**Product**
A self-assembly kit for a small chain-driven wheeled crawler, powered by a battery.

**Who it is for**
- Children from 10 years, with parents or club leaders, who want to see how a drive works.
- A science-toy brand sells it online. It travels as loose pieces in a plain carton.

**What it must do**
- Climb a 45 mm step, such as a pile of books.
- Move at 50 to 150 mm/s on a level floor.
- Let the builder change how it walks or climbs in at least two ways, and change it back.
- Keep the drive in view while it runs.

**Limits**
- Built size: at most 280 mm long and 130 mm wide in every setting.
- Mass: at most 220 g with its cell.
- Supply: one AA cell (IEC LR6, at most 14.5 mm across and 50.5 mm long), 1.5 V, rated input 0.75 W.
- A cell put in backwards must not start it.
- A hand leaning on the middle with 50 N must not break it.
- Use: dry rooms.
- Toy safety: EN 71.

**Building and after-sales**
- No glue and no soldering at home.
- Nothing may need setting at the factory that the post could put out again.
- A broken plastic piece is replaced by a posted spare, which the buyer fits.

**Business**
- 20,000 kits a year.
- Shop price about €29; made and packed for at most €7.
- Processes and suppliers are open.

The designer's answer:

## What the step asks of the drive

At the mass limit the crawler weighs 0.22 × 9.81 = 2.16 N. The step also sets how far a tyre may reach from its axle. With the 40 mm chosen below, lifting the whole weight takes 2.16 × 40 = 86 mN m, before chain friction.

A hand with 50 N on the middle puts 25 N on each axle. When the crawler rocks, one wheel may carry all of that.

## Getting a small wheel over a 45 mm edge

A tyre climbs well only if its centre comes above the edge. Otherwise the edge pushes it back.

| Wheel | Highest centre | Result |
|---|---|---|
| 58 mm, centred | 29 mm | too low |
| Over 90 mm, centred | over 45 mm | climbs, but gives the builder nothing to change |
| 58 mm, 5.5 mm off centre | 29 + 2 × 5.5 = 40 mm | too low |
| 58 mm, 11 mm off centre | 29 + 2 × 11 = 51 mm | chosen |

The throw counts twice because left and right wheels stand half a turn apart: one lifts the axle while the other rises above it. Front and rear are also half a turn apart, so the body rocks from one diagonal to the other. Cell and motor lie on the long frame. With that ahead, the body would rock onto the raised front wheel, and that centre would sink to 29 mm, too low again. So the short frame goes ahead and this weight follows: the cell's plus end points to the saw-toothed rail, which gives the motor this direction. The weight then sinks the trailing wheels instead, so the middle of the body must help them up, as shown below.

Each wheel has sockets at 0, 5.5 and 11 mm. Moving it is the builder's first setting.

## One motor and a body that bends

The second setting is the angle between two frames, which tilt 32 to 84° to each other in steps of 13°. It lifts the middle shaft above the line of the end axles by 7 mm at 32°, 26 at 58° and 44 at 84°.

| Drive | Verdict |
|---|---|
| One chain from end to end | The axle distance changes from 171 to 148 mm, so it needs a tensioner |
| A motor at each end | Two of the chosen motors take 1.5 W, and leads cross the hinge |
| Motor in the middle, a chain to each end | Chosen |

The body hinges on the middle shaft's own axis, so neither chain changes length. A 32-link chain of 7.5 mm pitch on 9-tooth sprockets is taut at (32 − 9) × 7.5 / 2 = 86.2 mm. The axles stand 85.9 mm apart. That leaves slack, with nothing to adjust after the post.

At the flattest setting the length is 171 + 2 × 40 = 251 mm. Four more links in each chain would take it past 280.

At 58°, with the axles 29 mm up, the middle shaft is 55 mm above the floor. Two driven helper wheels on it, 59 mm across, grip an edge that comes under the middle. The gear case's lower corner hangs 23 mm below the shaft, which is 5 mm lower than wheels of 37 mm would reach, and a 45 mm edge would catch it. The corner lies 29.1 mm from the shaft's axis, so wheels with a radius of 29.5 mm hang lower than it at any pitch. They leave 5 mm to the lock screws' axis, for the screwdriver. A cable tie on the far rail holds the motor's red lead within 18 mm below the shaft; loose, it would loop 30 mm below. An edge that comes under the middle before the front wheels have lifted the body still needs a trial.

With the short frame's wheels on the step, the middle shaft stands at least (29 + 45 + 29) / 2 + 26 = 78 mm up, and the helper wheels pass above the edge. At 32° it can come down to 59 mm, where they meet the edge with their centres above it. The body is then pitched up by 15°, and the gear case's corner hangs 24 mm below the shaft. It would lift wheels of 37 mm off again, but these hang 5.5 mm lower than the corner. Lifting the whole weight on them takes 2.16 × 29.5 = 64 mN m. The climb needs its trial at 32°.

## Holding the angle

A yoke of two like halves straddles the gearbox. Its hollow pins, 7.6 mm across, pass through eyes of both frames and clear the shaft, so the gearbox carries no hinge load. The halves clamp a curved brace with three holes for each frame, 13° apart.

At the flattest setting the hand load gives 25 N × 85.6 mm = 2.1 N m about the hinge. The lock screw, 34.5 mm out, takes 62 N. It is undone often, so it is an M2.5 machine screw in a steel nut; a thread cut in plastic would wear. Cross walls under the decks spread the lug's moment.

## From 5,200 to 32 rpm

The power limit points to the low-current winding of the FA-130 motor: 0.5 A × 1.5 V = 0.75 W at 0.7 mN m, and 1.7 mN m stalled.

Four spur stages give 43/10 × 44/10 × 37/17 × 36/9 = 164.7. At an assumed efficiency of 65 %:

- The middle shaft gets 75 mN m rated and 182 mN m at a stall.
- At 1.3 V the stall torque falls to about 158 mN m, less the cell's own voltage drop. The step asks 86.
- Speed is 5,200 / 164.7 = 32 rpm, or 96 mm/s on 58 mm tyres.

All gears but the motor's pinion share two axes, the middle shaft and one steel pin, 13.5 mm apart. At a stall the output teeth carry 182 / 10.8 = 17 N. With a cautious form factor that bends them with 17 / (5 × 0.6 × 0.23) = 25 MPa. Acetal yields near 65, and the nylon pinion they meet nearer 45 in room air, so a stall needs no clutch. Wheels forced by hand may load the teeth more: that torque is to be worked out.

Clear shells keep the gears in view. The middle shaft runs in two brass eyelets, which cost less than ball bearings and suit 32 rpm.

## Axles without clips

The shafts are 3 mm hexagon steel. They turn on their corners in round bores and carry torque by their shape. A wheel with 25 N stands 20.9 mm outside the rail, which bends the shaft with 25 × 20.9 / 2.81 = 186 MPa, about half of C45's yield.

Wheels push on to crush ribs. Sprockets slide, and the wheels' bosses shut them in, with a sleeve on the other side of each end axle.

## Cell, switch and leads

The cell lies across the long frame in a trough under two snap-on hoops. Ribs stand 0.5 mm proud of the plus contact, so a cell's pip reaches it and a wide flat end does not. They are 6.2 mm apart at the cell's axis, since an LR6's pip is at most 5.5 mm across and its flat end at least 7.0. The trough's sloping flanks keep the cell within 0.2 mm of the middle, or its side play would set the pip on a rib. Motor, switch and leads arrive as one soldered harness. Its two free ends twist through the contacts' eyes, and rubber sleeves clamp them. Every lead stays on the long frame, so none crosses the hinge.

## Pieces

A kit holds 27 moulded plastic pieces, or 540,000 a year, so moulds pay. Like pieces share one: four wheels, four sprockets, two yoke halves.

| Pieces | Material | Process | What it asks of the shape |
|---|---|---|---|
| Short frame, yoke halves, brace, corner wheels, sprockets, sleeves, holder, hoops | ABS | injection moulding | draft, walls near 2 mm |
| Long frame | PC | injection moulding | the same, with screw holes and nut pocket that strain it little |
| Helper wheels | transparent ABS | injection moulding, split ring | polycarbonate would craze on the shaft |
| Gear case, cover | PC | injection moulding | 1.5 mm walls, joint on the rim |
| Pinion, idler, output gear | acetal | injection moulding | runs against nylon |
| Compound and third gear | PA6 | injection moulding | backlash for swelling |
| Large tyres | natural rubber | compression moulding | plain ring |
| Shafts | steel C45, nickel plated | sawn and chamfered hexagon bar | lead-free, for EN 71 |
| Contacts | phosphor bronze | stamping | 0.2 mm strip |
| Terminal sleeves | EPDM | cut tube | none |

Bought: motor, switch, chains, O-ring tyres, eyelets, gear pin, cell, cable ties, screws and nuts.

## Building it and opening it again

1. Press nuts, eyelets and pinion home.
2. Lay motor, pin, shaft and gears in the case, grease them, and screw the cover on.
3. Screw gearbox and switch to the long frame from below and above.
4. Rest the short frame on the case's trunnions and screw the brace to both lugs.
5. Push in the yoke halves and clamp them.
6. Fit the holder with its plus sign toward the saw-toothed rail, then contacts and leads. Tie the red lead to the other rail.
7. Add axles, sprockets, sleeves and chains, then the wheels.
8. Fit the white lead's tie, the cell and the hoops.

To change the angle, take out a lock screw and use the next hole. To change the walk, pull off a wheel and use another socket.

## Check against the brief

| Target | Verdict |
|---|---|
| 45 mm step | Missed by the corner wheels alone with either frame ahead, since the wheels under the weight sink too low. To be tested at 32° with the short frame ahead, where the helper wheels must lift the middle: the torque is there, and they hang lower than the gear case's corner and the red lead. Their grip is to be worked out first, with the weight behind the middle; if it falls short, the cell must move toward the middle shaft |
| 50 to 150 mm/s | 96 by calculation, at most 132 with the wheels 11 mm off centre, to be timed |
| Two settings | Met: wheel offset and body angle |
| Drive in view | Met: clear case, open chains |
| 280 mm long | Met: 251 at the flattest setting |
| 130 mm wide | Met: 115 over the wheels' spinners |
| 220 g | 195 estimated, to be weighed |
| One AA cell, 0.75 W | The trough, 15 × 53.6 mm, takes the largest cell. Power is met on the level: 0.25 A × 1.5 V = 0.38 W. A step takes 0.55 A, or 0.83 W, and a stall 1.05 A, or 1.6 W. To the buyer: may these pass 0.75 W? If not, the motor must change |
| Reversed cell | Met for an LR6, whose flat end is at least 7.0 mm across: the ribs stand 6.2 mm apart at the cell's axis, where 7.7 would let such an end through. Cells with a smaller raised end are to be tested |
| 50 N by hand | To be tested. The long frame is estimated at 35 MPa. ABS yields at 42, and that margin of 1.2 would be thin under a child's hand, where 1.5 is wanted. So this frame is polycarbonate, which yields near 60: a margin of 1.7, for 2 g more. Short frame, yoke and brace take the same moment in ABS: their stress is to be worked out, and above 28 MPa they need thicker ribs or polycarbonate too |
| Dry rooms | Met: no seals, and the nylon wheel at the motor has room to swell |
| EN 71 | To be tested, above all for fingers in the open chains, which may need clear guards |
| No glue or solder | Met |
| No factory setting | Met: fixed chain centres |
| Posted spares | Missed for the pinion and the switch's knob, which need a new harness with motor and switch. Met for the rest, if frames and shells go out with nuts and eyelets pressed in, and a new cable tie where the old one must be cut. To the buyer: may that harness be the spare? |
| €7 | Not costed: quotes for moulds and pieces are needed before release. Served by one motor, shared moulds, bought chains, eyelets, and no tensioner or clutch |

Weak spots:

- The cell holder also fits the other way round. The crawler then runs with its long frame ahead, until the builder turns the holder. Feet of two sizes must prevent that.
- The body is not made for a fall from a table. A crawling toy will have one: drop it on a hard floor, and give any piece that leaves sharp edges thicker walls or tougher plastic.
- The wheels' grip may vary from about 15 to 90 N with bar and moulding. Pull trials must settle the crush ribs' size, also after many changes.
- With the power off, only gear friction holds the crawler. The brief asks for no brake.

## A fall from the table, a wheel that sinks

The drops and the climb at 32° are still to be tried, and both hold up release, like the other open points above. Whatever they ask for is not yet in the model that follows. The harness as a spare and the power above 0.75 W wait for the buyer's word, and release waits with them.

design.py (build123d, millimetres) builds the pieces and their assembly, and ends with product, the parts list, where each made piece names the folder of its shop programs. Its other words: bodies: what moves as one, the first standing still; joins: how the copies of a body hold; joints: a tree, each at 0 in the pose drawn; holds_by: the pair that keeps a setting, or hand, or load; stops: copies that meet at the end of a range; couples: gears, screws, belts and cables; rolls: how it runs on the floor; cables: drawn only; order: each copy with the way it comes from, and how far; show: about six seconds of the product at work; along: threaded on before the wire is fixed; wobbles: wheels off centre; in_place: wound, tied or threaded where it sits; yearly: how many are made in a year; spec: the ratings, loads, sizes and flows of such a product; drives: what moves each axis. Part 1 of 2:

FILE: design.py
"""A chain-driven crawler kit with off-centre wheels and a body that is set to three angles."""
from functools import cache
from math import acos, asin, cos, degrees, pi, radians, sin, sqrt, tan

from build123d import *


# Places are given on the long frame: origin on its axle, x along the rails toward the middle shaft, y across, z up.
# Front names the long frame's end and rear the short frame's, though the short frame goes ahead.
# Round and flat pieces are built about their own z, which points to the near side when fitted.

# Moulding
DRAFT, PIN_DRAFT = 1, 0.6
SLOPE = tan(radians(DRAFT))
WALL = 1.8
RIB = 1.2
LEAD_IN = 0.3
PLAY = 0.2
PILOT = 0.82  # of a tapping screw's diameter, in ABS and polycarbonate

# Shafts
HEX_AF = 3
HEX_SOCKET, SOCKET_LAND = 3.04, 2.8  # a sliding fit: the hexagon carries the torque by its shape
GRIP_RIB, GRIP_BITE, GRIP_LENGTH = 0.6, 0.05, 4.5  # crush ribs in a wheel's socket, narrow and deep enough to grip any h11 bar
SHAFT_LENGTH, SHAFT_CHAMFER = 96, 0.5
SHAFT_BORE = 3.7

# Chain and sprockets
PITCH = 7.5
SPROCKET_TEETH = 9
RUN_LINKS, WRAP_LINKS = 11, 5
TOOTH_ANGLE = 360 / SPROCKET_TEETH
PITCH_R = PITCH / 2 / sin(pi / SPROCKET_TEETH)
WRAP_END = WRAP_LINKS * TOOTH_ANGLE / 2
AXLE_SPAN = 85.9  # the chain is taut at 86.2, so it has slack at every tooth
CHAIN_Y = 34
CHAIN_BAR, CHAIN_PIN = 2.6, 1.6
CHAIN_GAP, CHAIN_PLATE, CHAIN_HEIGHT = 6.6, 0.9, 3.8
SPROCKET_WIDTH, SPROCKET_TIP, SPROCKET_TOOTH, SPROCKET_RIM = 6, 12.8, 3.7, 8
HUB_D = 6
HUB_LONG, HUB_SHORT = 7.8, 6.3

# Frames
RAIL_Y, RAIL_INNER = 26, 24
RAIL_TOP, RAIL_BOTTOM = 6, -4.5
DECK_UNDER = RAIL_TOP - WALL
FLOOR_TOP = RAIL_BOTTOM + WALL
NOSE_X, NOSE_WALL_X, NOSE_WALL_TOP, NOSE_CHAMFER = -12, -9.6, 5, 3.5
RAMP_FOOT, RAMP_HEAD = 8, 17.5
NOSE_RIB_PITCH = 11.5
BUSH_D, BUSH_Y = 7, 22.5
LONG_END, SHORT_END = 84.5, 83.5
MID_Z = -17
MID_X = sqrt(AXLE_SPAN**2 - MID_Z**2)
CHAIN_SLANT = degrees(acos(MID_X / AXLE_SPAN))
POST_X, POST_Y, POST_D, POST_TOP = 78, 18.5, 6, 11.5
SAW_X, SAW_PITCH, SAW_DEPTH, SAW_TEETH = 21, 5, 5, 5
LONG_EYE, SHORT_EYE = (21.3, 23.8), (16.7, 21.1)  # inner and outer face
LONG_RING, SHORT_RING = (9, 2), (8, 1)  # radius, and how far it lies off centre, toward its hook
LONG_EYE_ROOT, SHORT_EYE_ROOT, EYE_BLEND, EYE_SLOT = 73, 69, 3, 3.8
DECK_RIB, END_WALL, END_RIB_DEPTH, END_WALL_Y = 1.4, 2, 3.4, 16  # under the decks
LONG_RIB_X, SHORT_RIB_X, SHORT_RIB_DEPTH, KEEL_Y, KEEL_END = 73.4, 71.5, 7.5, 4.6, 41
DECK_MARKS, DECK_MARK_D = [(31.2, 10.6), (37.7, 17.3)], 1.6
SHORT_POST_X = 74.5
SEAT_X, SEAT_Y, SEAT_TOP = 44, 15, 8.5

# Body hinge
BEND = 58
SETTING_STEP = 13  # between the three settings
BRACE_R, BRACE_OUTER, BRACE_INNER = 34.5, 39, 30.5
BRACE_WIDTH, BRACE_WEB, BRACE_SWEEP = 5, 2.6, 66
LOCK_ANGLE, CLAMP_ANGLE = 40, 14
LUG_X = MID_X - BRACE_R * sin(radians(LOCK_ANGLE - BEND / 2))
LUG_Z = MID_Z + BRACE_R * cos(radians(LOCK_ANGLE - BEND / 2))
LUG_R, LUG_THICK, LUG_FOOT, LUG_LEDGE_Y = 3.9, 3.4, 9.6, 7.6
LOCK_D, LOCK_PITCH, LOCK_LENGTH, LOCK_HOLE, LOCK_BOSS, LOCK_SEAT = 2.5, 0.45, 16, 2.65, 6, 4.6  # ISO 7045 M2.5
NUT_AF, NUT_HEIGHT, NUT_POCKET = 5, 2, 4.98  # ISO 4032 M2.5, pressed into the lug's inner face
YOKE_Y, YOKE_ARM, YOKE_WIDTH, YOKE_HUB = 27.5, 3.5, 6.6, 12.6
YOKE_UNDER, YOKE_SHOULDER, YOKE_TOP = 25, 29, 40.3
YOKE_PAD = BRACE_WIDTH / 2 + 0.1
YOKE_BLOCK, YOKE_BLOCK_Y, YOKE_EAR, YOKE_EAR_Y, YOKE_BOSS_Y = 9, 4.6, 6.2, 2.7, 9.1
YOKE_TUBE, TUBE_TAPER, TUBE_BORE, TUBE_MOUTH, HINGE_PLAY = 7.6, 0.1, 4.3, 18.4, 0.12  # the hinge pin
TRUNNION_D, TRUNNION_Y = 7.2, 18  # on the gear case
EYELET_D, EYELET_BORE, EYELET_LENGTH, EYELET_FLANGE, EYELET_SEAT = 4, 3.54, 7.5, 6, 3.98
YOKE_PEG = 2.4

# Corner wheels
TYRE_D, TYRE_WIDTH, RIM_D = 58, 4, 50
WHEEL_Y, WHEEL_DISC, RIM_WIDTH, RIM_WALL = 50, 2, 6.4, 1.8
TAB_D, TAB_THICK, OUTER_TAB_SWEEP, TAB_SWEEP = 53, 1.2, 12, 32
SPOKES, SPOKE_WIDTH, WINDOW_IN, WINDOW_OUT = 6, 7, 12, 21.6
SOCKET_STEP, SOCKET_BOSS = 5.5, 5.8
SOCKET_MOUTH = WHEEL_Y - CHAIN_Y - HUB_SHORT  # the boss reaches the sprocket's hub, and keeps it in the chain's plane
SPINNER_HEIGHT, SPINNER_R, SPINNER_RING, SPINNER_GAP = 7.5, 8.3, 5.4, 1.1
WHEEL_EDGE = 0.5
THROW = 2 * SOCKET_STEP
CRANK = -59  # from the front axle to its near wheel's centre
HEX_PHASE = CRANK + 30
TYRE_Y = WHEEL_Y - RIM_WIDTH / 2
TYRE_BORE = 48.8  # both tyres have their free bores here, and not the stretched ones
SLEEVE_LENGTH = WHEEL_Y - SOCKET_MOUTH - RAIL_Y - PLAY

# Helper wheels
HELPER_TYRE_D, HELPER_CORD, HELPER_RIM_D, HELPER_WIDTH = 59, 4, 54, 5.8  # it reaches past the gear case's lower corner, 29.1 from the shaft
HELPER_Y, HELPER_WEB, HELPER_BOSS, HELPER_BOSS_LENGTH, HELPER_HOLE = 48.5, 1.2, 4.4, 4.2, 2
CORD_SQUEEZE, CORD_BORE = 0.1, 50  # the tyre is an O-ring, stretched 2 %
HELPER_BOSSES = [(6.3, 0), (11, 0), (9, 90)]
HELPER_HUB = HELPER_Y - CHAIN_Y - HUB_LONG

# Gears: module, teeth and planes
MODULE, OUTPUT_MODULE, PRESSURE, SHIFT, BACKLASH, ROOT_ROUND = 0.5, 0.6, 20, 0.4, 0.08, 0.25
PINION_TEETH, COMPOUND_TEETH, IDLER_TEETH, THIRD_TEETH, OUTPUT_TEETH = 10, (43, 10), (44, 17), (37, 9), 36  # the third wheel is too small to reach the motor's pinion
COMPOUND_FACES, IDLER_FACES, THIRD_FACES = (1.8, 3.3), (1.8, 3.9), (2.4, 5.8)  # wheel, pinion
OUTPUT_FACE, OUTPUT_WEB, OUTPUT_HUB = 5, 2, 9.9
END_PLAY, GEAR_BOSS = 0.1, (4.4, 0.4)
SWELL_SHIFT = 0.15  # more on the nylon wheel at the motor, which swells to its size in room air
FIRST_Y, IDLER_Y = -13, EYELET_LENGTH - TRUNNION_Y + END_PLAY
THIRD_Y, OUTPUT_Y = FIRST_Y + sum(COMPOUND_FACES) + END_PLAY, IDLER_Y + sum(IDLER_FACES) + END_PLAY
MOTOR_PINION_FACE, MOTOR_PINION_CAP, MOTOR_PINION_BORE, GEAR_BORE, IDLER_BORE = 4.8, 0.9, 1.98, 2.08, 3.54
PIN_D, PIN_LENGTH, PIN_Y, PIN_SEAT, PIN_BOSS = 2, 22, -15.3, 2.04, 4.2
PIN_END_PLAY, PIN_CAP = 0.7, 1.1  # in the cover's seat, since an ISO 2338 pin may be 0.5 over its length
PINION_RELIEF = (7.4, 0.5)  # in the cover's floor, so that a long motor and the pinion's gate mark run free: across, deep
PIN_ANGLE, MOTOR_ANGLE = 165, 172
RATIO = COMPOUND_TEETH[0] / PINION_TEETH * IDLER_TEETH[0] / COMPOUND_TEETH[1] * THIRD_TEETH[0] / IDLER_TEETH[1] * OUTPUT_TEETH / THIRD_TEETH[1]


def polar(r, angle, centre=(0, 0)):
    return centre[0] + r * cos(radians(angle)), centre[1] + r * sin(radians(angle))


PIN_AT = polar(OUTPUT_MODULE * (THIRD_TEETH[1] + OUTPUT_TEETH) / 2, PIN_ANGLE)
MOTOR_AT = polar(MODULE * (PINION_TEETH + COMPOUND_TEETH[0]) / 2, MOTOR_ANGLE, PIN_AT)

# Motor: the FA-130 frame
MOTOR_D, MOTOR_FLATS, MOTOR_LENGTH, MOTOR_SHAFT, MOTOR_REACH = 20.1, 15.1, 25, 2, 9.4
MOTOR_NOSE, MOTOR_TAIL = (6.15, 1.7), (10, 2.3)
KNURL_D, KNURL_RIBS, KNURL_LENGTH = 2.08, 12, 3
MOTOR_TABS, MOTOR_TAB_BACK, MOTOR_TAB_LENGTH = 7, 2.5, 2.5  # on the end cap's flat: apart, from the tail, proud
MOTOR_Y = -2.8
POCKET_PLAY, POCKET_END_PLAY, POCKET_SLOT = 0.45, 0.3, 10  # the play is 0.2 a side at the floor
MOTOR_RIBS = [(65, MOTOR_D / 2, 2), (180, MOTOR_FLATS / 2, 1), (275, MOTOR_D / 2, 1)]  # angle, the can's radius there, reach beyond it

# Gear case, about the middle shaft
CASE_Y, CASE_SPLIT, CASE_WALL = 15, -1, 1.5
CASE_TOP, CASE_BOTTOM, CASE_R, CASE_STEP_X, CASE_CORNER_X = 17.5, -12, 13.5, -26.5, 9
CASE_SCREWS = [(-22, -8.5), (6.2, 13.8)]
CASE_BOSS, CASE_SPIGOT, CASE_WELL, CASE_GRIP = 6.4, 4.4, 4.5, 2.5
COVER_RIBS, COVER_RIB_HEIGHT = [(-18, -7.5, -9.1, -7.9), (-7.5, -6.3, -11, -4)], 0.6
EAR_X, EAR_TOP, EAR_WIDTH, EAR_THICK, EAR_Y = POST_X - MID_X, DECK_UNDER - MID_Z, 8.4, 2.2, LONG_EYE[0] - PLAY
EAR_DRAFT = 0.5
TONGUE_X, TONGUE_TOP, TONGUE_WIDTH = 45.4, -1.6, 12  # on the long frame

# Cell holder: a trough for an IEC LR6 (AA) cell
CELL_D, CELL_LENGTH = 14.3, 50.3
HOLDER_X, HOLDER_Z = 44.7, 17
HOLDER_LENGTH, HOLDER_SIZE, HOLDER_CHAMFER, HOLDER_END, TROUGH = 58, 18.4, 4.7, 2.2, 15
HOLDER_SCREW_Y, HOLDER_FOOT, FOOT_SINK = 11, 6.4, 0.8
HOOP_Y, HOOP_WIDTH, HOOP_WALL, HOOP_ARCH, HOOP_TOP, HOOP_BARB, HOOP_GRIP, HOOP_STOP = 18.8, 3, 2, 2.8, 11.8, 0.75, 1.6, 2.2
BARB_PLAY, SADDLE_PLAY = 0.25, 0.4  # the hoop latches over a cell of 14.5
HOOP_GUIDE = (4.6, 1.4, 1.3)  # long, proud, high
STRIP, STRIP_BEND, PLUS_WIDTH, MINUS_WIDTH, CONTACT_TOP = 0.2, 0.6, 5.5, 9, 8  # the ribs beside the plus contact pass a pip of 5.5 and stop a flat end of 7
TERMINAL_Z, TERMINAL_WIDTH, TERMINAL_REACH, TERMINAL_SLOT = -1, 2.46, 7.8, (2.4, 1)
CRUSH_RIB = TERMINAL_SLOT[1] - STRIP + 0.03
BEND_RELIEF = (3, STRIP_BEND + PLAY)  # a groove in each end wall for the tab's bend: wide, deep
POLE_RIB, POLE_RIB_TOP = 0.5, 7.6  # proud of the plus contact, so that only a cell's pip reaches it
SIGN, SIGN_Y = (5, 1, 0.3), 19  # plus and minus in the trough's floor: long, wide, deep
LEAF_BACK, LEAF_LENGTH = 0.3, 9.5
LEAF_FREE = 15  # degrees that the hairpin stands further open when empty: 1.2 N on a cell of 49.2, and 2.7 N on one of 50.5
TERMINAL_SLEEVE = (4, 2, 3)  # outside, bore, length
LEAD_D = 1.3
INNER_END = HOLDER_LENGTH / 2 - HOLDER_END
SLEEVE_Y = HOLDER_LENGTH / 2 + LEAD_D
TERMINAL_Y = SLEEVE_Y + TERMINAL_SLEEVE[2] / 2  # the tab's eye lies under the middle of its sleeve

# Switch and cable tie
SWITCH_X, SWITCH_HOLES, SWITCH_PLATE, SWITCH_BODY = 22.5, 15, (5.6, 19.4, 0.5), (5.4, 10.4, 5)
SWITCH_KNOB, SWITCH_TRAVEL, SWITCH_LUGS = (3, 3, 5), 3, 3
SWITCH_LUG, SWITCH_EYE, SWITCH_EYE_DROP = (1.8, 0.4, 3), 0.9, 2
TIE_X, FAR_TIE_X, TIE_WIDTH, TIE_THICK = 66.5, 34, 2.5, 0.9  # on the near rail for the white lead, on the far one for the red

# Screws: diameter, length
SWITCH_SCREW, HOLDER_SCREW, CASE_SCREW, MOUNT_SCREW, CLAMP_SCREW = (2, 6), (2, 9.5), (2.2, 9.5), (2.6, 8), (3, 10)

BELOW = (Align.CENTER, Align.CENTER, Align.MAX)
ABOVE = (Align.CENTER, Align.CENTER, Align.MIN)
SIDES = (-1, 1)


def level(z):
    return Plane.XY.offset(z)


def outline(points, plane=Plane.XY, radius=0):
    """A closed polygon on a plane, with its corners rounded."""
    turning = sum(a[0] * b[1] - a[1] * b[0] for a, b in zip(points, points[1:] + points[:1]))
    with BuildSketch(plane) as sketch:
        Polygon(*(points if turning > 0 else points[::-1]), align=None)
        if radius:
            fillet(sketch.vertices(), radius)
    return sketch.sketch


def oblong(x0, x1, y0, y1, plane=Plane.XY, radius=0):
    return outline([(x0, y0), (x1, y0), (x1, y1), (x0, y1)], plane, radius)


def disc(d, z=0, at=(0, 0)):
    with BuildSketch(level(z)) as sketch:
        with Locations(at):
            Circle(d / 2)
    return sketch.sketch


def both_sides(half):
    """A polygon that is symmetric about the x axis, from its half on +y."""
    return half + [(x, -y) for x, y in reversed(half)]


def web(points, thick, plane):
    """A rib with its outline on an upright plane: thick at its first point, and thinner by the draft away from there."""
    root = points[0][1]
    tip = max((p[1] for p in points), key=lambda v: abs(v - root))
    beyond = tip + (1 if tip > root else -1)
    thin = thick / 2 - abs(beyond - root) * SLOPE
    across = Plane(plane.origin, x_dir=-plane.z_dir, z_dir=plane.x_dir)
    with BuildPart() as rib:
        extrude(outline(points, plane), thick, both=True)
        extrude(outline([(-thick / 2, root), (thick / 2, root), (thin, beyond), (-thin, beyond)], across), 200, both=True, mode=Mode.INTERSECT)
    return rib.part


def bore(d, z0, z1, at=(0, 0), mouths=(True, True)):
    """The room of a round hole from z0 up to z1, with a lead-in at its open ends."""
    r = d / 2
    low = [(r + LEAD_IN, z0), (r, z0 + LEAD_IN)] if mouths[0] else [(r, z0)]
    high = [(r, z1 - LEAD_IN), (r + LEAD_IN, z1)] if mouths[1] else [(r, z1)]
    with BuildPart() as room:
        revolve(outline([(0, z0), *low, *high, (0, z1)], Plane.XZ), Axis.Z)
    return room.part.moved(Location(at))


def cored(d, mouth, end, at=(0, 0)):
    """The room that a drafted core pin leaves from its mouth to its end; d is its size halfway."""
    with BuildPart() as room:
        extrude(disc(d + abs(end - mouth) * tan(radians(PIN_DRAFT)), mouth, at), end - mouth, taper=PIN_DRAFT)
    return room.part


def round_seat(d, mouth, end, at=(0, 0)):
    """The room of a seat for a pin or an eyelet: a lead-in, a drafted throat and a straight land at its end."""
    r, way = d / 2, 1 if end > mouth else -1
    wide = r + (abs(end - mouth) - SOCKET_LAND - LEAD_IN) * tan(radians(PIN_DRAFT))
    with BuildPart() as room:
        revolve(outline([(0, mouth), (wide + LEAD_IN, mouth), (wide, mouth + way * LEAD_IN), (r, end - way * SOCKET_LAND), (r, end), (0, end)], Plane.XZ), Axis.Z)
    return room.part.moved(Location(at))


def hex_socket(mouth, end, at=(0, 0), turn=0, grips=False):
    """The room of a socket for the 3 mm hexagon shaft: a coned lead-in, a drafted throat and a straight land. One that grips has crush ribs on four flats, so that its boss gives by going oval."""
    r, way = HEX_SOCKET / 2, 1 if end > mouth else -1
    throat = abs(end - mouth) - SOCKET_LAND
    wide = r + throat * tan(radians(PIN_DRAFT))
    with BuildPart() as room:
        with BuildSketch(level(mouth)):
            RegularPolygon(wide, 6, major_radius=False, rotation=turn)
        extrude(amount=way * throat, taper=PIN_DRAFT)
        with BuildSketch(level(end)):
            RegularPolygon(r, 6, major_radius=False, rotation=turn)
        extrude(amount=-way * SOCKET_LAND)
        revolve(outline([(0, mouth), (r + 0.5, mouth), (r - 0.1, mouth + way * 0.6), (0, mouth + way * 0.6)], Plane.XZ), Axis.Z)
        if grips:
            start = end - way * GRIP_LENGTH
            with BuildPart(mode=Mode.PRIVATE) as rib:
                revolve(outline([(0, end), (GRIP_RIB / 2, end), (GRIP_RIB / 2, start), (GRIP_RIB / 2 - 0.15, start - way * 0.5), (0, start - way * 0.5)], Plane.XZ), Axis.Z)
            with Locations(*[polar(HEX_AF / 2 - GRIP_BITE + GRIP_RIB / 2, turn + flat) for flat in (30, 90, 210, 270)]):
                add(rib.part, mode=Mode.SUBTRACT)
    return room.part.moved(Location(at))


# ---------------------------------------------------------------- frames

RAMP_DROP = WALL * 0.4  # how far the ramp's underside lies behind its top
DECK_SIDE = [(RAMP_FOOT - 1, RAIL_BOTTOM), (RAMP_FOOT + RAMP_DROP, RAIL_BOTTOM), (RAMP_HEAD + RAMP_DROP, DECK_UNDER)]
NOSE_SIDE = [(NOSE_X, 0), (NOSE_X + NOSE_CHAMFER, RAIL_BOTTOM)]
LEG_Y, PLATFORM_Y = 19.5, 13


def frame_hull(end):
    with BuildPart() as hull:
        extrude(oblong(NOSE_X, end, -RAIL_Y, RAIL_Y, level(RAIL_BOTTOM)), RAIL_TOP - RAIL_BOTTOM, taper=DRAFT)
    return hull.part


def frame_room(end):
    """The room between the rails behind the nose, open downward."""
    depth = RAIL_TOP - RAIL_BOTTOM
    half = RAIL_INNER + depth * SLOPE
    with BuildPart() as room:
        extrude(oblong(RAMP_FOOT, end + 2, -half, half, level(RAIL_BOTTOM)), depth, taper=DRAFT)
    return room.part


def frame_rails(end):
    """Two rails and the ribbed nose that carries an axle."""
    depth = RAIL_TOP - RAIL_BOTTOM
    nose_inner = RAIL_INNER - 0.1
    nose_room = NOSE_WALL_X + 1.5
    with BuildPart() as frame:
        add(frame_hull(end))
        fillet(frame.edges().filter_by(Axis.X).group_by(Axis.Z)[-1], 0.6)
        extrude(oblong(nose_room, RAMP_FOOT + 2, -nose_inner, nose_inner, level(RAIL_TOP)), FLOOR_TOP - RAIL_TOP, taper=DRAFT, mode=Mode.SUBTRACT)
        extrude(oblong(NOSE_X - 2, NOSE_WALL_X + depth * SLOPE, -nose_inner, nose_inner, level(RAIL_TOP)), -depth, taper=DRAFT, mode=Mode.SUBTRACT)
        extrude(oblong(NOSE_X, 0, -nose_inner + 0.2, nose_inner - 0.2, level(NOSE_WALL_TOP)), 2, mode=Mode.SUBTRACT)
        add(frame_room(end), mode=Mode.SUBTRACT)
        extrude(outline([*NOSE_SIDE, (NOSE_X - 1, RAIL_BOTTOM), (NOSE_X - 1, 0)], Plane.XZ), RAIL_Y + 1, both=True, mode=Mode.SUBTRACT)
        # gussets behind the nose wall
        for k in (-1, 0, 1):
            add(web([(nose_room - 0.5, FLOOR_TOP), (-2.4, FLOOR_TOP), (nose_room - 0.5, 2.6)], 1.4, Plane.XZ.offset(k * NOSE_RIB_PITCH)))
        # axle bushes, with a window in the floor beside each
        for side in SIDES:
            with BuildSketch(Plane.XZ.offset(-side * (BUSH_Y - 0.3))):
                Circle(BUSH_D / 2)
                Polygon((-BUSH_D / 2, 0), (-BUSH_D / 2 - 0.1, FLOOR_TOP - 1), (BUSH_D / 2 + 0.1, FLOOR_TOP - 1), (BUSH_D / 2, 0), align=None)
            extrude(amount=-side * 2.3)
            extrude(oblong(-BUSH_D / 2 - 0.6, BUSH_D / 2 + 0.6, side * 18, side * (BUSH_Y + 0.1), level(RAIL_TOP)), -depth, taper=DRAFT, mode=Mode.SUBTRACT)
            add(bore(SHAFT_BORE, BUSH_Y - 1, RAIL_Y, mouths=(False, True)).rotate(Axis.X, -side * 90), mode=Mode.SUBTRACT)
    return frame.part


def frame_deck(end, side_windows):
    """The ramp and deck between the rails, less the windows along the rails."""
    edge = end - (RAIL_TOP - RAIL_BOTTOM) * SLOPE
    with BuildPart() as deck:
        extrude(outline([*DECK_SIDE, (edge + WALL * SLOPE, DECK_UNDER), (edge, RAIL_TOP), (RAMP_HEAD, RAIL_TOP), (RAMP_FOOT, FLOOR_TOP), (RAMP_FOOT - 1, FLOOR_TOP)], Plane.XZ), RAIL_INNER + 0.6, both=True)
        for side in SIDES:
            for window in side_windows:
                extrude(outline([(x, side * y) for x, y in window], radius=1.2), 10, both=True, mode=Mode.SUBTRACT)
    return deck.part


def nut_pocket(side):
    """The room of a lock nut and its screw in a lug; the nut stands proud by the lug's play, and bears on the brace."""
    mouth, floor = BRACE_WIDTH / 2, BRACE_WIDTH / 2 + NUT_HEIGHT
    with BuildPart() as room:
        with BuildSketch(level(mouth)):
            RegularPolygon(NUT_POCKET / 2, 6, major_radius=False, rotation=30)
        extrude(amount=NUT_HEIGHT)
        revolve(outline([(0, mouth), (NUT_POCKET / 2 + 0.5, mouth), (NUT_POCKET / 2 - 0.1, mouth + 0.6), (0, mouth + 0.6)], Plane.XZ), Axis.Z)
        extrude(disc(LOCK_HOLE, floor), LUG_LEDGE_Y - floor)
    return room.part.rotate(Axis.X, -side * 90).moved(Location((LUG_X, 0, LUG_Z)))


def brace_lug(side):
    """The upright that holds a lock screw's nut, with its two gussets."""
    face = BRACE_WIDTH / 2 + PLAY - (LUG_Z - RAIL_TOP - 2) * SLOPE
    with BuildPart() as lug:
        with BuildSketch(Plane.XZ):
            with Locations((LUG_X, LUG_Z)):
                Circle(LUG_R)
            Polygon((LUG_X - LUG_FOOT / 2, RAIL_TOP), (LUG_X + LUG_FOOT / 2, RAIL_TOP), (LUG_X + LUG_R, LUG_Z), (LUG_X - LUG_R, LUG_Z), align=None)
        extrude(amount=10, both=True)
        extrude(oblong(LUG_X - 8, LUG_X + 8, side * face, side * (face + LUG_THICK + 0.4), level(RAIL_TOP)), 20, taper=DRAFT, mode=Mode.INTERSECT)
        for x in (LUG_X - 3.2, LUG_X + 3.2):
            add(web([(side * 4, RAIL_TOP), (side * 15.5, RAIL_TOP), (side * LUG_LEDGE_Y, LUG_Z - 2.5), (side * (LUG_LEDGE_Y - 0.1), LUG_Z - 0.2), (side * 4, LUG_Z - 0.2)], 1.5, Plane.YZ.offset(x)))
        add(nut_pocket(side), mode=Mode.SUBTRACT)
    return lug.part


def cross_rib(x, depth, half):
    return web([(-half, DECK_UNDER), (half, DECK_UNDER), (half - 0.2, DECK_UNDER - depth), (0.2 - half, DECK_UNDER - depth)], DECK_RIB, Plane.YZ.offset(x))


def cross_wall(back, thick):
    """A cross member at the bend: as deep as the rails beside the hinge eyes, and shallow over the gearbox."""
    half = [(RAIL_INNER + 0.6, DECK_UNDER), (RAIL_INNER + 0.6, RAIL_BOTTOM), (END_WALL_Y + 0.2, RAIL_BOTTOM), (END_WALL_Y, DECK_UNDER - END_RIB_DEPTH)]
    with BuildPart() as wall:
        extrude(oblong(back - thick, back, -RAIL_Y, RAIL_Y, level(DECK_UNDER)), RAIL_BOTTOM - DECK_UNDER, taper=PIN_DRAFT)
        extrude(outline(half + [(-y, z) for y, z in reversed(half)], Plane.YZ), 100, mode=Mode.INTERSECT)
    return wall.part


def end_wall(end):
    with BuildPart() as wall:
        add(cross_wall(end + 1, END_WALL + 1))
        add(frame_hull(end), mode=Mode.INTERSECT)
    return wall.part


def eye_bore(faces):
    """An eye's bore follows the taper of the yoke's tube."""
    return YOKE_TUBE + HINGE_PLAY - TUBE_TAPER * (LONG_EYE[1] - faces[1]) / (LONG_EYE[1] - TUBE_MOUTH)


def hinge_eye(side, faces, ring, root, end, to_rail=False):
    """A plate that runs down from the deck to a slotted eye, which passes the middle shaft and turns on the yoke's tube."""
    r, centre, (inner, outer) = ring[0], (MID_X + ring[1], MID_Z), faces
    lean = 30 * tan(radians(EAR_DRAFT))
    with BuildPart() as eye:
        with BuildSketch(Plane.XZ):
            with Locations(centre):
                Circle(r)
            front = 180 + degrees(asin((centre[0] - r - root - EYE_BLEND) / (RAIL_BOTTOM - EYE_BLEND - MID_Z)))
            Polygon((root - 0.3, DECK_UNDER), (root, RAIL_BOTTOM), (root + EYE_BLEND, RAIL_BOTTOM - EYE_BLEND), polar(r, front, centre), polar(r, 55, centre), (end, RAIL_BOTTOM), (end - (DECK_UNDER - RAIL_BOTTOM) * SLOPE, DECK_UNDER), align=None)
        extrude(amount=30, both=True)
        back = [(RAIL_INNER + 0.6, DECK_UNDER), (RAIL_INNER + 0.6, RAIL_BOTTOM), (outer, RAIL_BOTTOM), (outer, DECK_UNDER - 30)] if to_rail else [(outer, DECK_UNDER), (outer - lean, DECK_UNDER - 30)]
        plate = [(inner, DECK_UNDER), *back, (inner + lean, DECK_UNDER - 30)]
        extrude(outline([(side * y, z) for y, z in plate], Plane.YZ), 100, both=True, mode=Mode.INTERSECT)
        room = bore(eye_bore(faces), inner - 1, outer - (0 if to_rail else 0.1), mouths=(False, True))
        add(room.rotate(Axis.X, -side * 90).moved(Location((MID_X, 0, MID_Z))), mode=Mode.SUBTRACT)
        extrude(eye_slot(EYE_SLOT), 30, both=True, mode=Mode.SUBTRACT)
    return eye.part


def eye_slot(width):
    return outline([(MID_X - width / 2, MID_Z), (MID_X + width / 2, MID_Z), (MID_X + width / 2 + 0.4, 2 * MID_Z), (MID_X - width / 2 - 0.4, 2 * MID_Z)], Plane.XZ)


def deck_post(x, y):
    with BuildPart() as post:
        with BuildSketch(Plane.XZ) as section:
            Polygon((0, RAIL_TOP), (POST_D / 2 + 0.7, RAIL_TOP), (POST_D / 2, RAIL_TOP + 0.8), (POST_D / 2 - 0.2, POST_TOP), (0, POST_TOP), align=None)
            fillet(section.vertices().group_by(Axis.Y)[-1].sort_by(Axis.X)[-1], 0.9)
        revolve(axis=Axis.Z)
    return post.part.moved(Location((x, y)))


NOSE_WINDOW = both_sides([(4, 11.2), (6.5, 11.2), (13, 5.5)])
OUTSIDE = RAIL_Y + 2
LEG_WINDOW = [(RAMP_FOOT - 3, OUTSIDE), (RAMP_FOOT - 3, LEG_Y + 2.8), (15, PLATFORM_Y)]


def ear_seat(side):
    """The height at which a gearbox ear meets its post."""
    return DECK_UNDER - (POST_Y - side * CASE_SPLIT) * tan(radians(EAR_DRAFT))


@cache
def make_long_frame():
    with BuildPart() as frame:
        add(frame_rails(LONG_END))
        add(frame_deck(LONG_END, [[*LEG_WINDOW, (30, PLATFORM_Y), (45.5, OUTSIDE)], [(51, OUTSIDE), (51, 8.8), (70, 15.8), (70, OUTSIDE)]]))
        switch_room = SWITCH_BODY[1] / 2 + PLAY
        switch_window = both_sides([(SWITCH_X - SWITCH_BODY[0] / 2 - PLAY, switch_room), (30, switch_room), (39, 14)])
        for window, radius in ((NOSE_WINDOW, 1.2), (switch_window, 0.4), (both_sides([(53, 3), (70.5, 8.7)]), 1.2)):
            extrude(outline(window, radius=radius), 10, both=True, mode=Mode.SUBTRACT)
        for side in SIDES:
            extrude(oblong(LUG_X - 2.4, LUG_X + 2.4, side * 6.6, side * 14, radius=1.2), 10, mode=Mode.SUBTRACT)
            # posts for the gearbox, screwed from below
            add(deck_post(POST_X, side * POST_Y))
            extrude(disc(POST_D, DECK_UNDER, (POST_X, side * POST_Y)), ear_seat(side) - DECK_UNDER)
            add(cored(PILOT * MOUNT_SCREW[0], DECK_UNDER - 0.5, POST_TOP - 1, (POST_X, side * POST_Y)), mode=Mode.SUBTRACT)
            # switch bosses
            at = (SWITCH_X, side * SWITCH_HOLES / 2)
            extrude(disc(4, DECK_UNDER, at), -7.5, taper=DRAFT)
            add(cored(PILOT * SWITCH_SCREW[0], RAIL_TOP, -2, at), mode=Mode.SUBTRACT)
            # seats for the holder's feet
            at = (HOLDER_X, side * HOLDER_SCREW_Y)
            extrude(disc(4.4, DECK_UNDER, at), -6, taper=DRAFT)
            extrude(disc(HOLDER_FOOT + PLAY, RAIL_TOP, at), -FOOT_SINK, mode=Mode.SUBTRACT)
            add(cored(PILOT * HOLDER_SCREW[0], RAIL_TOP - FOOT_SINK, -0.6, at), mode=Mode.SUBTRACT)
            add(hinge_eye(side, LONG_EYE, LONG_RING, LONG_EYE_ROOT, LONG_END, True))
            # round marks on the struts
            for x, y in DECK_MARKS:
                extrude(disc(DECK_MARK_D, RAIL_TOP, (x, side * y)), -0.25, mode=Mode.SUBTRACT)
            # low kerb along each side of the gearbox deck
            extrude(oblong(73, LONG_END - 1, side * (RAIL_INNER - 0.6), side * (RAIL_INNER + 0.6), level(RAIL_TOP), 0.5), 0.4)
        # boss for the gearbox's tongue
        at = (TONGUE_X, CASE_SPLIT)
        extrude(disc(POST_D, DECK_UNDER, at), TONGUE_TOP - DECK_UNDER, taper=DRAFT)
        add(cored(PILOT * MOUNT_SCREW[0], TONGUE_TOP, RAIL_TOP - RIB, at), mode=Mode.SUBTRACT)
        add(brace_lug(-1))
        add(end_wall(LONG_END))
        add(cross_wall(LONG_RIB_X, WALL))
        # saw teeth under the near rail
        for k in range(SAW_TEETH):
            x = SAW_X + k * SAW_PITCH
            tooth = [(x, RAIL_BOTTOM), (x + SAW_PITCH - 0.3, RAIL_BOTTOM), (x + 1.2, RAIL_BOTTOM - SAW_DEPTH), (x + 0.3, RAIL_BOTTOM - SAW_DEPTH)]
            add(web(tooth, 1.7, Plane.XZ.offset(RAIL_Y - 0.9)))
    return frame.part


@cache
def make_short_frame():
    with BuildPart() as frame:
        add(frame_rails(SHORT_END))
        add(frame_deck(SHORT_END, [[*LEG_WINDOW, (27, PLATFORM_Y), (41, OUTSIDE)], [(50, OUTSIDE), (50, 12), (68, 15.8), (68, OUTSIDE)]]))
        for window in (NOSE_WINDOW, both_sides([(22, 6), (29, 6), (37, 10)]), both_sides([(52, 2.6), (68, 2.6)])):
            extrude(outline(window, radius=1.2), 10, both=True, mode=Mode.SUBTRACT)
        for side in SIDES:
            extrude(oblong(LUG_X - 2.4, LUG_X + 2.4, side * 6.6, side * 14, radius=1.2), 10, mode=Mode.SUBTRACT)
            add(deck_post(SHORT_POST_X, side * POST_Y))
            add(cored(POST_D - 2 * WALL, POST_TOP, DECK_UNDER, (SHORT_POST_X, side * POST_Y)), mode=Mode.SUBTRACT)
            extrude(oblong(SEAT_X - 3, SEAT_X + 3, side * (SEAT_Y - 1.5), side * (SEAT_Y + 1.5), level(RAIL_TOP), 0.6), SEAT_TOP - RAIL_TOP, taper=5)
            add(hinge_eye(side, SHORT_EYE, SHORT_RING, SHORT_EYE_ROOT, SHORT_END))
            # the slot is wider on the inside, where the eye rests on the gear case's trunnion until the yoke is in
            extrude(eye_slot(TRUNNION_D + PLAY), TUBE_MOUTH, dir=(0, side, 0), mode=Mode.SUBTRACT)
            # keel that takes the lug's moment along the deck
            keel = [(KEEL_END, DECK_UNDER), (SHORT_END - 1, DECK_UNDER), (SHORT_END - 1, DECK_UNDER - END_RIB_DEPTH), (SHORT_RIB_X + 1, DECK_UNDER - SHORT_RIB_DEPTH), (SHORT_RIB_X - 6, DECK_UNDER - SHORT_RIB_DEPTH), (KEEL_END + 0.5, DECK_UNDER - 2)]
            add(web(keel, DECK_RIB, Plane.XZ.offset(side * KEEL_Y)))
        add(brace_lug(1))
        add(end_wall(SHORT_END))
        add(cross_rib(SHORT_RIB_X, SHORT_RIB_DEPTH, SHORT_EYE[0] + 1))
        add(cross_rib(KEEL_END + 4, END_RIB_DEPTH, RAIL_INNER + 0.6))
    return frame.part


# ---------------------------------------------------------------- body hinge

CLAMP_AT = polar(BRACE_R, 90 + CLAMP_ANGLE)
LOCK_HOLES = [polar(BRACE_R, 90 + side * (LOCK_ANGLE + k * SETTING_STEP)) for side in SIDES for k in (-1, 0, 1)]


def yoke_hull():
    """Arm and hub, drafted from the middle of the body outward."""
    with BuildPart() as hull:
        with BuildSketch(level(YOKE_PAD)) as side:
            Circle(YOKE_HUB / 2)
            Rectangle(YOKE_WIDTH, YOKE_SHOULDER + 0.4, align=(Align.CENTER, Align.MIN))
            fillet(side.vertices().group_by(Axis.Y)[-1], 1)
        extrude(amount=YOKE_Y - YOKE_PAD, taper=DRAFT)
    return hull.part


@cache
def make_yoke_half():
    inner = YOKE_Y - YOKE_ARM
    boss_at = (-CLAMP_AT[0], CLAMP_AT[1])
    with BuildPart() as yoke:
        add(yoke_hull())
        chamfer(yoke.faces().sort_by(Axis.Z)[-1].edges(), 0.5)
        with BuildSketch(Plane.YZ) as room:
            Polygon((-10, 0), (YOKE_UNDER + 0.5, 0), (YOKE_UNDER, inner), (-10, inner), align=None)
            fillet(room.vertices().group_by(Axis.Y)[-1].sort_by(Axis.X)[-1], 0.8)
        extrude(amount=10, both=True, mode=Mode.SUBTRACT)
        # head, with a cap that reaches over the brace
        extrude(oblong(-YOKE_BLOCK / 2, YOKE_BLOCK / 2, YOKE_SHOULDER - 1, YOKE_TOP, level(YOKE_PAD), 0.8), YOKE_BLOCK_Y - YOKE_PAD, taper=DRAFT)
        extrude(oblong(-YOKE_BLOCK / 2, YOKE_BLOCK / 2, BRACE_OUTER + 0.1, YOKE_TOP, level(YOKE_PAD), 0.5), -YOKE_PAD + 0.1)
        with Locations(Plane.XZ.offset(-YOKE_TOP)):
            Cylinder(1.6, 6, mode=Mode.SUBTRACT)
        add(web([(YOKE_SHOULDER - 1, YOKE_BLOCK_Y - 1), (BRACE_OUTER - 2, YOKE_BLOCK_Y - 1), (YOKE_SHOULDER - 1, inner)], 2.2, Plane.YZ))
        # pad in the brace's channel: an ear for one screw, a boss for the other, a peg between them
        with BuildSketch(level(BRACE_WEB / 2)):
            with Locations((0, CLAMP_AT[1])):
                SlotCenterToCenter(2 * boss_at[0], YOKE_EAR)
        extrude(amount=YOKE_EAR_Y - BRACE_WEB / 2)
        extrude(disc(2 * CLAMP_SCREW[0], YOKE_EAR_Y, boss_at), YOKE_BOSS_Y - YOKE_EAR_Y, taper=DRAFT)
        extrude(disc(YOKE_PEG, BRACE_WEB / 2, (0, BRACE_R)), -0.9, taper=5)
        add(bore(CLAMP_SCREW[0] + PLAY, BRACE_WEB / 2, YOKE_EAR_Y, CLAMP_AT, (False, False)), mode=Mode.SUBTRACT)
        add(cored(PILOT * CLAMP_SCREW[0], BRACE_WEB / 2, YOKE_BOSS_Y - RIB, boss_at), mode=Mode.SUBTRACT)
        # hinge tube, which passes through the eyes of both frames and clears the shaft
        tip, r_in, end = (YOKE_TUBE - TUBE_TAPER) / 2, TUBE_BORE / 2, YOKE_Y - WALL
        revolve(outline([(0, inner), (YOKE_TUBE / 2, inner), (tip, TUBE_MOUTH + LEAD_IN), (tip - LEAD_IN, TUBE_MOUTH), (0, TUBE_MOUTH)], Plane.XZ), Axis.Z)
        revolve(outline([(0, TUBE_MOUTH), (r_in + 0.1 + LEAD_IN, TUBE_MOUTH), (r_in + 0.1, TUBE_MOUTH + LEAD_IN), (r_in, end), (r_in, YOKE_Y), (0, YOKE_Y)], Plane.XZ), Axis.Z, mode=Mode.SUBTRACT)
    return yoke.part


def arc_band(inner, outer, sweep, inner_sweep=None):
    """Part of a ring that is symmetric about +y."""
    low = inner_sweep or sweep
    with BuildSketch() as band:
        with BuildLine():
            ThreePointArc(polar(outer, 90 - sweep), (0, outer), polar(outer, 90 + sweep))
            Line(polar(outer, 90 + sweep), polar(inner, 90 + low))
            ThreePointArc(polar(inner, 90 + low), (0, inner), polar(inner, 90 - low))
            Line(polar(inner, 90 - low), polar(outer, 90 - sweep))
        make_face()
    return band.sketch


@cache
def make_brace():
    with BuildPart() as brace:
        extrude(arc_band(BRACE_OUTER - RIB, BRACE_OUTER, BRACE_SWEEP), BRACE_WIDTH / 2, both=True)
        fillet(brace.edges().filter_by(GeomType.CIRCLE).group_by(SortBy.RADIUS)[-1], 0.5)
        extrude(arc_band(BRACE_INNER, BRACE_OUTER - RIB, BRACE_SWEEP - 1, BRACE_SWEEP - 9), BRACE_WEB / 2, both=True)
        with BuildSketch():
            with Locations(*LOCK_HOLES):
                Circle(LOCK_BOSS / 2)
        extrude(amount=BRACE_WIDTH / 2, both=True)
        for at in LOCK_HOLES:
            extrude(disc(LOCK_BOSS, -BRACE_WIDTH / 2, at), BRACE_WIDTH / 2 - LOCK_SEAT, taper=DRAFT)
        with BuildSketch():
            for side in SIDES:
                add(arc_band(BRACE_R - 0.5, BRACE_R + 0.5, SETTING_STEP + 5).rotate(Axis.Z, side * LOCK_ANGLE))
        extrude(amount=BRACE_WEB / 2 + 0.7, both=True)
        for at in LOCK_HOLES:
            add(cored(LOCK_HOLE + LOCK_SEAT * tan(radians(PIN_DRAFT)), -LOCK_SEAT, 0, at), mode=Mode.SUBTRACT)
            add(bore(LOCK_HOLE, -LOCK_SEAT, BRACE_WIDTH / 2, at, (True, False)), mode=Mode.SUBTRACT)
        with BuildSketch():
            with Locations(CLAMP_AT, (-CLAMP_AT[0], CLAMP_AT[1])):
                Circle((CLAMP_SCREW[0] + PLAY) / 2)
            with Locations((0, BRACE_R)):
                Circle(YOKE_PEG / 2 + 0.05)
        extrude(amount=BRACE_WIDTH, both=True, mode=Mode.SUBTRACT)
    return brace.part


# ---------------------------------------------------------------- wheels


@cache
def make_corner_wheel():
    """The outer face lies on z = 0; the sockets lie toward -x, and the arrow points the other way."""
    rim_in, seat = RIM_D / 2 - RIM_WALL, RIM_D / 2 - 0.05
    with BuildPart() as wheel:
        with BuildSketch(Plane.XZ) as section:
            Polygon((0, 0), (0, -WHEEL_DISC), (rim_in - 0.2, -WHEEL_DISC), (rim_in, -RIM_WIDTH), (seat - (RIM_WIDTH - TAB_THICK) * SLOPE, -RIM_WIDTH), (seat, -TAB_THICK), (seat, 0), align=None)
            fillet(section.vertices().sort_by_distance((rim_in, -WHEEL_DISC))[0], 0.9)
            fillet(section.vertices().sort_by_distance((seat, 0))[0], WHEEL_EDGE)
        revolve(axis=Axis.Z)
        with BuildSketch() as windows:
            Circle(WINDOW_OUT)
            RegularPolygon(WINDOW_IN, SPOKES, major_radius=False, mode=Mode.SUBTRACT)
            with PolarLocations(RIM_D / 4, SPOKES):
                Rectangle(RIM_D / 2, SPOKE_WIDTH, mode=Mode.SUBTRACT)
            fillet(windows.vertices(), 0.7)
        extrude(amount=-WHEEL_DISC, mode=Mode.SUBTRACT)
        fillet([edge for window in wheel.faces().sort_by(Axis.Z)[-1].inner_wires() for edge in window.edges()], WHEEL_EDGE)
        # tabs that hold the tyre, in turn outside and inside
        with BuildPart(mode=Mode.PRIVATE) as tab:
            with BuildSketch(Plane.XZ) as section:
                add(oblong(rim_in, TAB_D / 2, -TAB_THICK, 0))
                fillet(section.vertices().sort_by_distance((TAB_D / 2, 0))[0], WHEEL_EDGE)
            revolve(axis=Axis.Z, revolution_arc=OUTER_TAB_SWEEP)
        with PolarLocations(0, SPOKES, -OUTER_TAB_SWEEP / 2):
            add(tab.part)
        under = TAB_THICK - RIM_WIDTH
        with BuildPart(mode=Mode.PRIVATE) as tab:  # over an inner tab the seat's draft runs the other way
            revolve(outline([(rim_in + 0.5, -WHEEL_EDGE), (rim_in + 0.5, -RIM_WIDTH), (TAB_D / 2, -RIM_WIDTH), (TAB_D / 2, under), (seat + 0.15, under), (seat + 0.15 + under * SLOPE, -WHEEL_EDGE)], Plane.XZ), Axis.Z, TAB_SWEEP)
        with PolarLocations(0, SPOKES, 180 / SPOKES - TAB_SWEEP / 2):
            add(tab.part)
        # ribs and the three axle sockets
        rib = web([(0, -WHEEL_DISC), (WINDOW_OUT, -WHEEL_DISC), (WINDOW_OUT - 1, -WHEEL_DISC - 0.8), (2, -RIM_WIDTH), (0, -RIM_WIDTH)], 1.5, Plane.XZ)
        with BuildPart(mode=Mode.PRIVATE) as foot:  # the blend at a rib's root, and the pad at its end
            extrude(oblong(0, WINDOW_OUT, -1.3, 1.3, level(-WHEEL_DISC)), -0.6, taper=45)
            extrude(disc(2.8, -WHEEL_DISC, (WINDOW_OUT - 0.4, 0)), -1, taper=5)
        with PolarLocations(0, SPOKES):
            add([rib, foot.part])
        sockets = [(-k * SOCKET_STEP, 0) for k in range(3)]
        for at in sockets:
            extrude(disc(SOCKET_BOSS + 0.2, -WHEEL_DISC, at), WHEEL_DISC - SOCKET_MOUTH, taper=DRAFT)
        for at in sockets:
            add(hex_socket(-SOCKET_MOUTH, SHAFT_LENGTH / 2 - WHEEL_Y, at, 30, True), mode=Mode.SUBTRACT)
        # three-winged spinner, its rings and the arrow
        with BuildSketch():
            Circle(SPINNER_RING)
            Circle(SPINNER_RING - RIB, mode=Mode.SUBTRACT)
        extrude(amount=2.8)
        with BuildSketch():
            for k in range(3):
                add(arc_band(SPINNER_R - 1.3, SPINNER_R - 0.3, 40).rotate(Axis.Z, k * 120 - 30))
        extrude(amount=0.8)
        wing = web([(SPINNER_GAP, 0), (SPINNER_R, 0), (SPINNER_R - 0.2, 2.4), (2.8, SPINNER_HEIGHT), (SPINNER_GAP + 0.15, SPINNER_HEIGHT)], 1.5, Plane.XZ)
        with PolarLocations(0, 3):
            add(wing)
        extrude(outline([(14.5, -2.4), (20, 0), (14.5, 2.4)]), 0.4)
        with BuildSketch():
            with PolarLocations(WINDOW_OUT, SPOKES):
                Circle(0.55)
        extrude(amount=-0.5, mode=Mode.SUBTRACT)
    return wheel.part


@cache
def make_large_tyre():
    seat, crown = TYRE_BORE / 2, TYRE_D / 2 - TYRE_WIDTH / 2
    with BuildPart() as tyre:
        with BuildSketch(Plane.XZ) as section:
            with Locations((crown, 0)):
                Circle(TYRE_WIDTH / 2)
                Rectangle(crown - seat, TYRE_WIDTH, align=(Align.MAX, Align.CENTER))
            fillet(section.vertices().group_by(Axis.X)[0], 0.5)
        revolve(axis=Axis.Z)
    return tyre.part


@cache
def make_helper_wheel():
    """A clear pulley; the middle of its groove lies on z = 0."""
    half, rim = HELPER_WIDTH / 2, HELPER_RIM_D / 2
    rim_in = HELPER_TYRE_D / 2 - HELPER_CORD - 1.3
    bosses = [polar(r, angle + turn) for r, angle in HELPER_BOSSES for turn in (0, 180)]
    with BuildPart() as wheel:
        with BuildSketch(Plane.XZ):
            Polygon((0, -HELPER_WEB / 2), (rim_in, -HELPER_WEB / 2), (rim_in + 0.9, -half), (rim, -half), (rim, half), (rim_in + 0.9, half), (rim_in, HELPER_WEB / 2), (0, HELPER_WEB / 2), align=None)
            with Locations(((HELPER_TYRE_D - HELPER_CORD) / 2, 0)):
                Circle(HELPER_CORD / 2 - CORD_SQUEEZE, mode=Mode.SUBTRACT)
        revolve(axis=Axis.Z)
        with BuildSketch():
            with PolarLocations(0, 2, angular_range=180):
                Rectangle(2 * rim_in + 1.6, RIB)
        extrude(amount=half - 0.8, both=True)
        with BuildSketch():
            with Locations(*bosses):
                Circle(HELPER_BOSS / 2)
        extrude(amount=half)
        for at in bosses:
            extrude(disc(HELPER_BOSS, 0, at), -HELPER_BOSS_LENGTH, taper=DRAFT)
        extrude(disc(HUB_D + 0.2), -HELPER_HUB, taper=DRAFT)
        extrude(disc(HUB_D + 0.2), half)
        for at in bosses:
            add(cored(HELPER_HOLE, -HELPER_BOSS_LENGTH, 0, at), mode=Mode.SUBTRACT)
            add(cored(HELPER_HOLE + 0.1, half, 0, at), mode=Mode.SUBTRACT)
        add(hex_socket(-HELPER_HUB, SHAFT_LENGTH / 2 - HELPER_Y, grips=True), mode=Mode.SUBTRACT)
        extrude(disc(3.4, half), -half + 1, taper=3, mode=Mode.SUBTRACT)
    return wheel.part


@cache
def make_small_tyre():
    with BuildPart() as tyre:
        Torus((CORD_BORE + HELPER_CORD) / 2, HELPER_CORD / 2)
    return tyre.part


# ---------------------------------------------------------------- shafts, sprockets and chains


@cache
def make_shaft():
    corner, half = HEX_AF / sqrt(3), SHAFT_LENGTH / 2
    tip = corner - SHAFT_CHAMFER
    with BuildPart() as shaft:
        with BuildSketch():
            RegularPolygon(corner, 6)
        extrude(amount=half, both=True)
        revolve(outline([(0, -half), (tip, -half), (tip + 1, 1 - half), (tip + 1, half - 1), (tip, half), (0, half)], Plane.XZ), Axis.Z, mode=Mode.INTERSECT)
    return shaft.part


@cache
def make_sprocket():
    """A tooth points along +x; the long end of the hub points to +z."""
    root = PITCH_R - CHAIN_BAR / 2 - 0.05
    with BuildPart() as sprocket:
        with BuildSketch():
            Circle(root)
            with PolarLocations(SPROCKET_TIP - 3, SPROCKET_TEETH):
                SlotOverall(6, SPROCKET_TOOTH)
        extrude(amount=SPROCKET_WIDTH / 2, both=True)
        for side in SIDES:
            extrude(disc(2 * SPROCKET_RIM, side * SPROCKET_WIDTH / 2), -side * (SPROCKET_WIDTH - WALL) / 2, taper=5, mode=Mode.SUBTRACT)
        extrude(disc(HUB_D + 0.3), HUB_LONG, taper=DRAFT)
        extrude(disc(HUB_D + 0.3), -HUB_SHORT, taper=DRAFT)
        for mouth in (-HUB_SHORT, HUB_LONG):
            add(hex_socket(mouth, 0), mode=Mode.SUBTRACT)
    return sprocket.part


@cache
def make_spacer_sleeve():
    with BuildPart() as sleeve:
        extrude(disc(HUB_D + 0.4), SLEEVE_LENGTH, taper=PIN_DRAFT)
        extrude(disc(SHAFT_BORE + 0.3), SLEEVE_LENGTH, taper=PIN_DRAFT, mode=Mode.SUBTRACT)
        add(bore(SHAFT_BORE - 0.1, 0, SLEEVE_LENGTH, mouths=(False, True)), mode=Mode.SUBTRACT)
    return sleeve.part

@cache
def make_chain():
    """A closed ladder chain round two sprockets, at the origin and at x = AXLE_SPAN."""
    wrap = [polar(PITCH_R, 180 - WRAP_END + k * TOOTH_ANGLE) for k in range(WRAP_LINKS + 1)]
    chord = AXLE_SPAN - 2 * wrap[0][0]
    kink = degrees(sqrt(24 * (1 - chord / (RUN_LINKS * PITCH)) / (RUN_LINKS**2 - 1)))  # from link to link, as the slack hangs in both runs
    lower = [wrap[-1]]
    for k in range(RUN_LINKS - 1):
        lower.append(polar(PITCH, (k - (RUN_LINKS - 1) / 2) * kink, lower[-1]))
    upper = [(AXLE_SPAN - x, y + 2 * wrap[0][1]) for x, y in lower]
    pins = [Vector(at) for at in wrap + lower[1:] + [(AXLE_SPAN - x, -y) for x, y in wrap] + upper[1:]]
    inner, outer = CHAIN_GAP / 2, CHAIN_GAP / 2 + CHAIN_PLATE + 0.1
    r, step = CHAIN_HEIGHT / 2, PITCH / 2
    cheek = [(-r, inner), (step + 0.9, inner), (step + 1.5, outer), (PITCH + r, outer), (PITCH + r, outer + CHAIN_PLATE), (step, outer + CHAIN_PLATE), (step - 1.2, inner + CHAIN_PLATE), (-r, inner + CHAIN_PLATE)]
    with BuildPart() as link:
        for side in SIDES:
            extrude(outline([(x, side * z) for x, z in cheek], Plane.XZ), r + 1, both=True)
        with BuildSketch():
            with Locations((0, 0), (PITCH, 0)):
                Circle(r)
            with Locations((step, 0)):
                Rectangle(PITCH, CHAIN_HEIGHT - 1)
        extrude(amount=10, both=True, mode=Mode.INTERSECT)
        Cylinder(CHAIN_BAR / 2, CHAIN_GAP)
        Cylinder(CHAIN_PIN / 2, 2 * (outer + CHAIN_PLATE) + 0.4)
    with BuildPart() as chain:
        with Locations(*[Plane(a, x_dir=b - a, z_dir=(0, 0, 1)).location for a, b in zip(pins, pins[1:] + pins[:1])]):
            add(link.part)
    return chain.part


# ---------------------------------------------------------------- gearbox


def gear_outline(teeth, shift, z=0, module=MODULE):
    """Involute teeth with round roots, each flank an arc through three of its points; a tooth points along +x."""
    pitch = module * teeth / 2
    base, tip, root = pitch * cos(radians(PRESSURE)), pitch + module * (1 + shift), pitch - module * (1.25 - shift)
    thinning = BACKLASH if shift < 0 else 0

    def involute(angle):
        return tan(angle) - angle

    def half_width(r):
        thick = module * (pi / 2 + 2 * shift * tan(radians(PRESSURE))) - thinning
        return degrees(thick / (2 * pitch) + involute(radians(PRESSURE)) - involute(acos(min(base / r, 1))))

    start = max(base, root + ROOT_ROUND)
    radii = (start, (start + tip) / 2, tip)
    edges = []
    for k in range(teeth):
        a, following = 360 * k / teeth, 360 * (k + 1) / teeth
        rise, fall = ([polar(r, a + side * half_width(r)) for r in radii] for side in SIDES)
        gap = (fall[0], polar(root, (a + following) / 2), polar(start, following - half_width(start)))
        edges += [Edge.make_three_point_arc(*points) for points in (rise, (rise[2], polar(tip, a), fall[2]), fall[::-1], gap)]
    return Face(Wire(edges)).moved(Location((0, 0, z)))


@cache
def make_pinion():
    """Its bore is blind, so it stops on the end of the motor's shaft."""
    with BuildPart() as pinion:
        extrude(gear_outline(PINION_TEETH, SHIFT), MOTOR_PINION_FACE, dir=(0, 0, -1))
        add(bore(MOTOR_PINION_BORE, -MOTOR_PINION_FACE, -MOTOR_PINION_CAP, mouths=(True, False)), mode=Mode.SUBTRACT)
    return pinion.part


def compound(teeth, faces, pinion_module=MODULE, wheel_shift=-SHIFT):
    """A wheel under z = 0 with its pinion below it."""
    with BuildPart() as gear:
        extrude(gear_outline(teeth[0], wheel_shift), faces[0], dir=(0, 0, -1))
        extrude(gear_outline(teeth[1], SHIFT, -faces[0], pinion_module), faces[1], dir=(0, 0, -1))
    return gear.part


@cache
def make_compound_gear():
    with BuildPart() as gear:
        add(compound(COMPOUND_TEETH, COMPOUND_FACES, wheel_shift=-SHIFT - SWELL_SHIFT))
        add(bore(GEAR_BORE, -sum(COMPOUND_FACES), 0, mouths=(True, False)), mode=Mode.SUBTRACT)
    return gear.part


@cache
def make_idler_gear():
    with BuildPart() as gear:
        add(compound(IDLER_TEETH, IDLER_FACES))
        add(bore(IDLER_BORE, -sum(IDLER_FACES), 0, mouths=(True, False)), mode=Mode.SUBTRACT)
    return gear.part


@cache
def make_third_gear():
    with BuildPart() as gear:
        add(compound(THIRD_TEETH, THIRD_FACES, OUTPUT_MODULE))
        for mouth in (-sum(THIRD_FACES), 0):
            add(round_seat(GEAR_BORE, mouth, -sum(THIRD_FACES) / 2), mode=Mode.SUBTRACT)
    return gear.part


@cache
def make_output_gear():
    """It slides on the hexagon, and lies between the idler and the case's boss."""
    hub, rim, depth = (HUB_D + 0.6) / 2, OUTPUT_MODULE * OUTPUT_TEETH / 2 - 2.6, (OUTPUT_FACE - OUTPUT_WEB) / 2
    with BuildPart() as gear:
        extrude(gear_outline(OUTPUT_TEETH, -SHIFT, module=OUTPUT_MODULE), OUTPUT_FACE, dir=(0, 0, -1))
        for face, floor in ((0, -depth), (-OUTPUT_FACE, depth - OUTPUT_FACE)):
            revolve(outline([(hub, face), (rim, face), (rim - 0.3, floor), (hub + 0.3, floor)], Plane.XZ), Axis.Z, mode=Mode.SUBTRACT)
        extrude(disc(2 * hub, -OUTPUT_FACE), -OUTPUT_HUB, taper=DRAFT)
        for mouth in (-OUTPUT_FACE - OUTPUT_HUB, 0):
            add(hex_socket(mouth, -OUTPUT_FACE), mode=Mode.SUBTRACT)
    return gear.part


SPLIT = -CASE_SPLIT  # the shells' own z at their joint
THRUST_Z = -OUTPUT_Y - OUTPUT_FACE - OUTPUT_HUB - END_PLAY  # where the output gear's hub bears
PIN_THRUST_Z = -THIRD_Y - sum(THIRD_FACES) - END_PLAY  # and the third gear's pinion
MOTOR_TAIL_Z = -MOTOR_Y - MOTOR_LENGTH


def motor_outline(grow, z, at=MOTOR_AT):
    with BuildSketch(level(z)) as can:
        with Locations(at):
            Circle(MOTOR_D / 2 + grow)
            Rectangle(MOTOR_FLATS + 2 * grow, 2 * MOTOR_D, mode=Mode.INTERSECT)
    return can.sketch
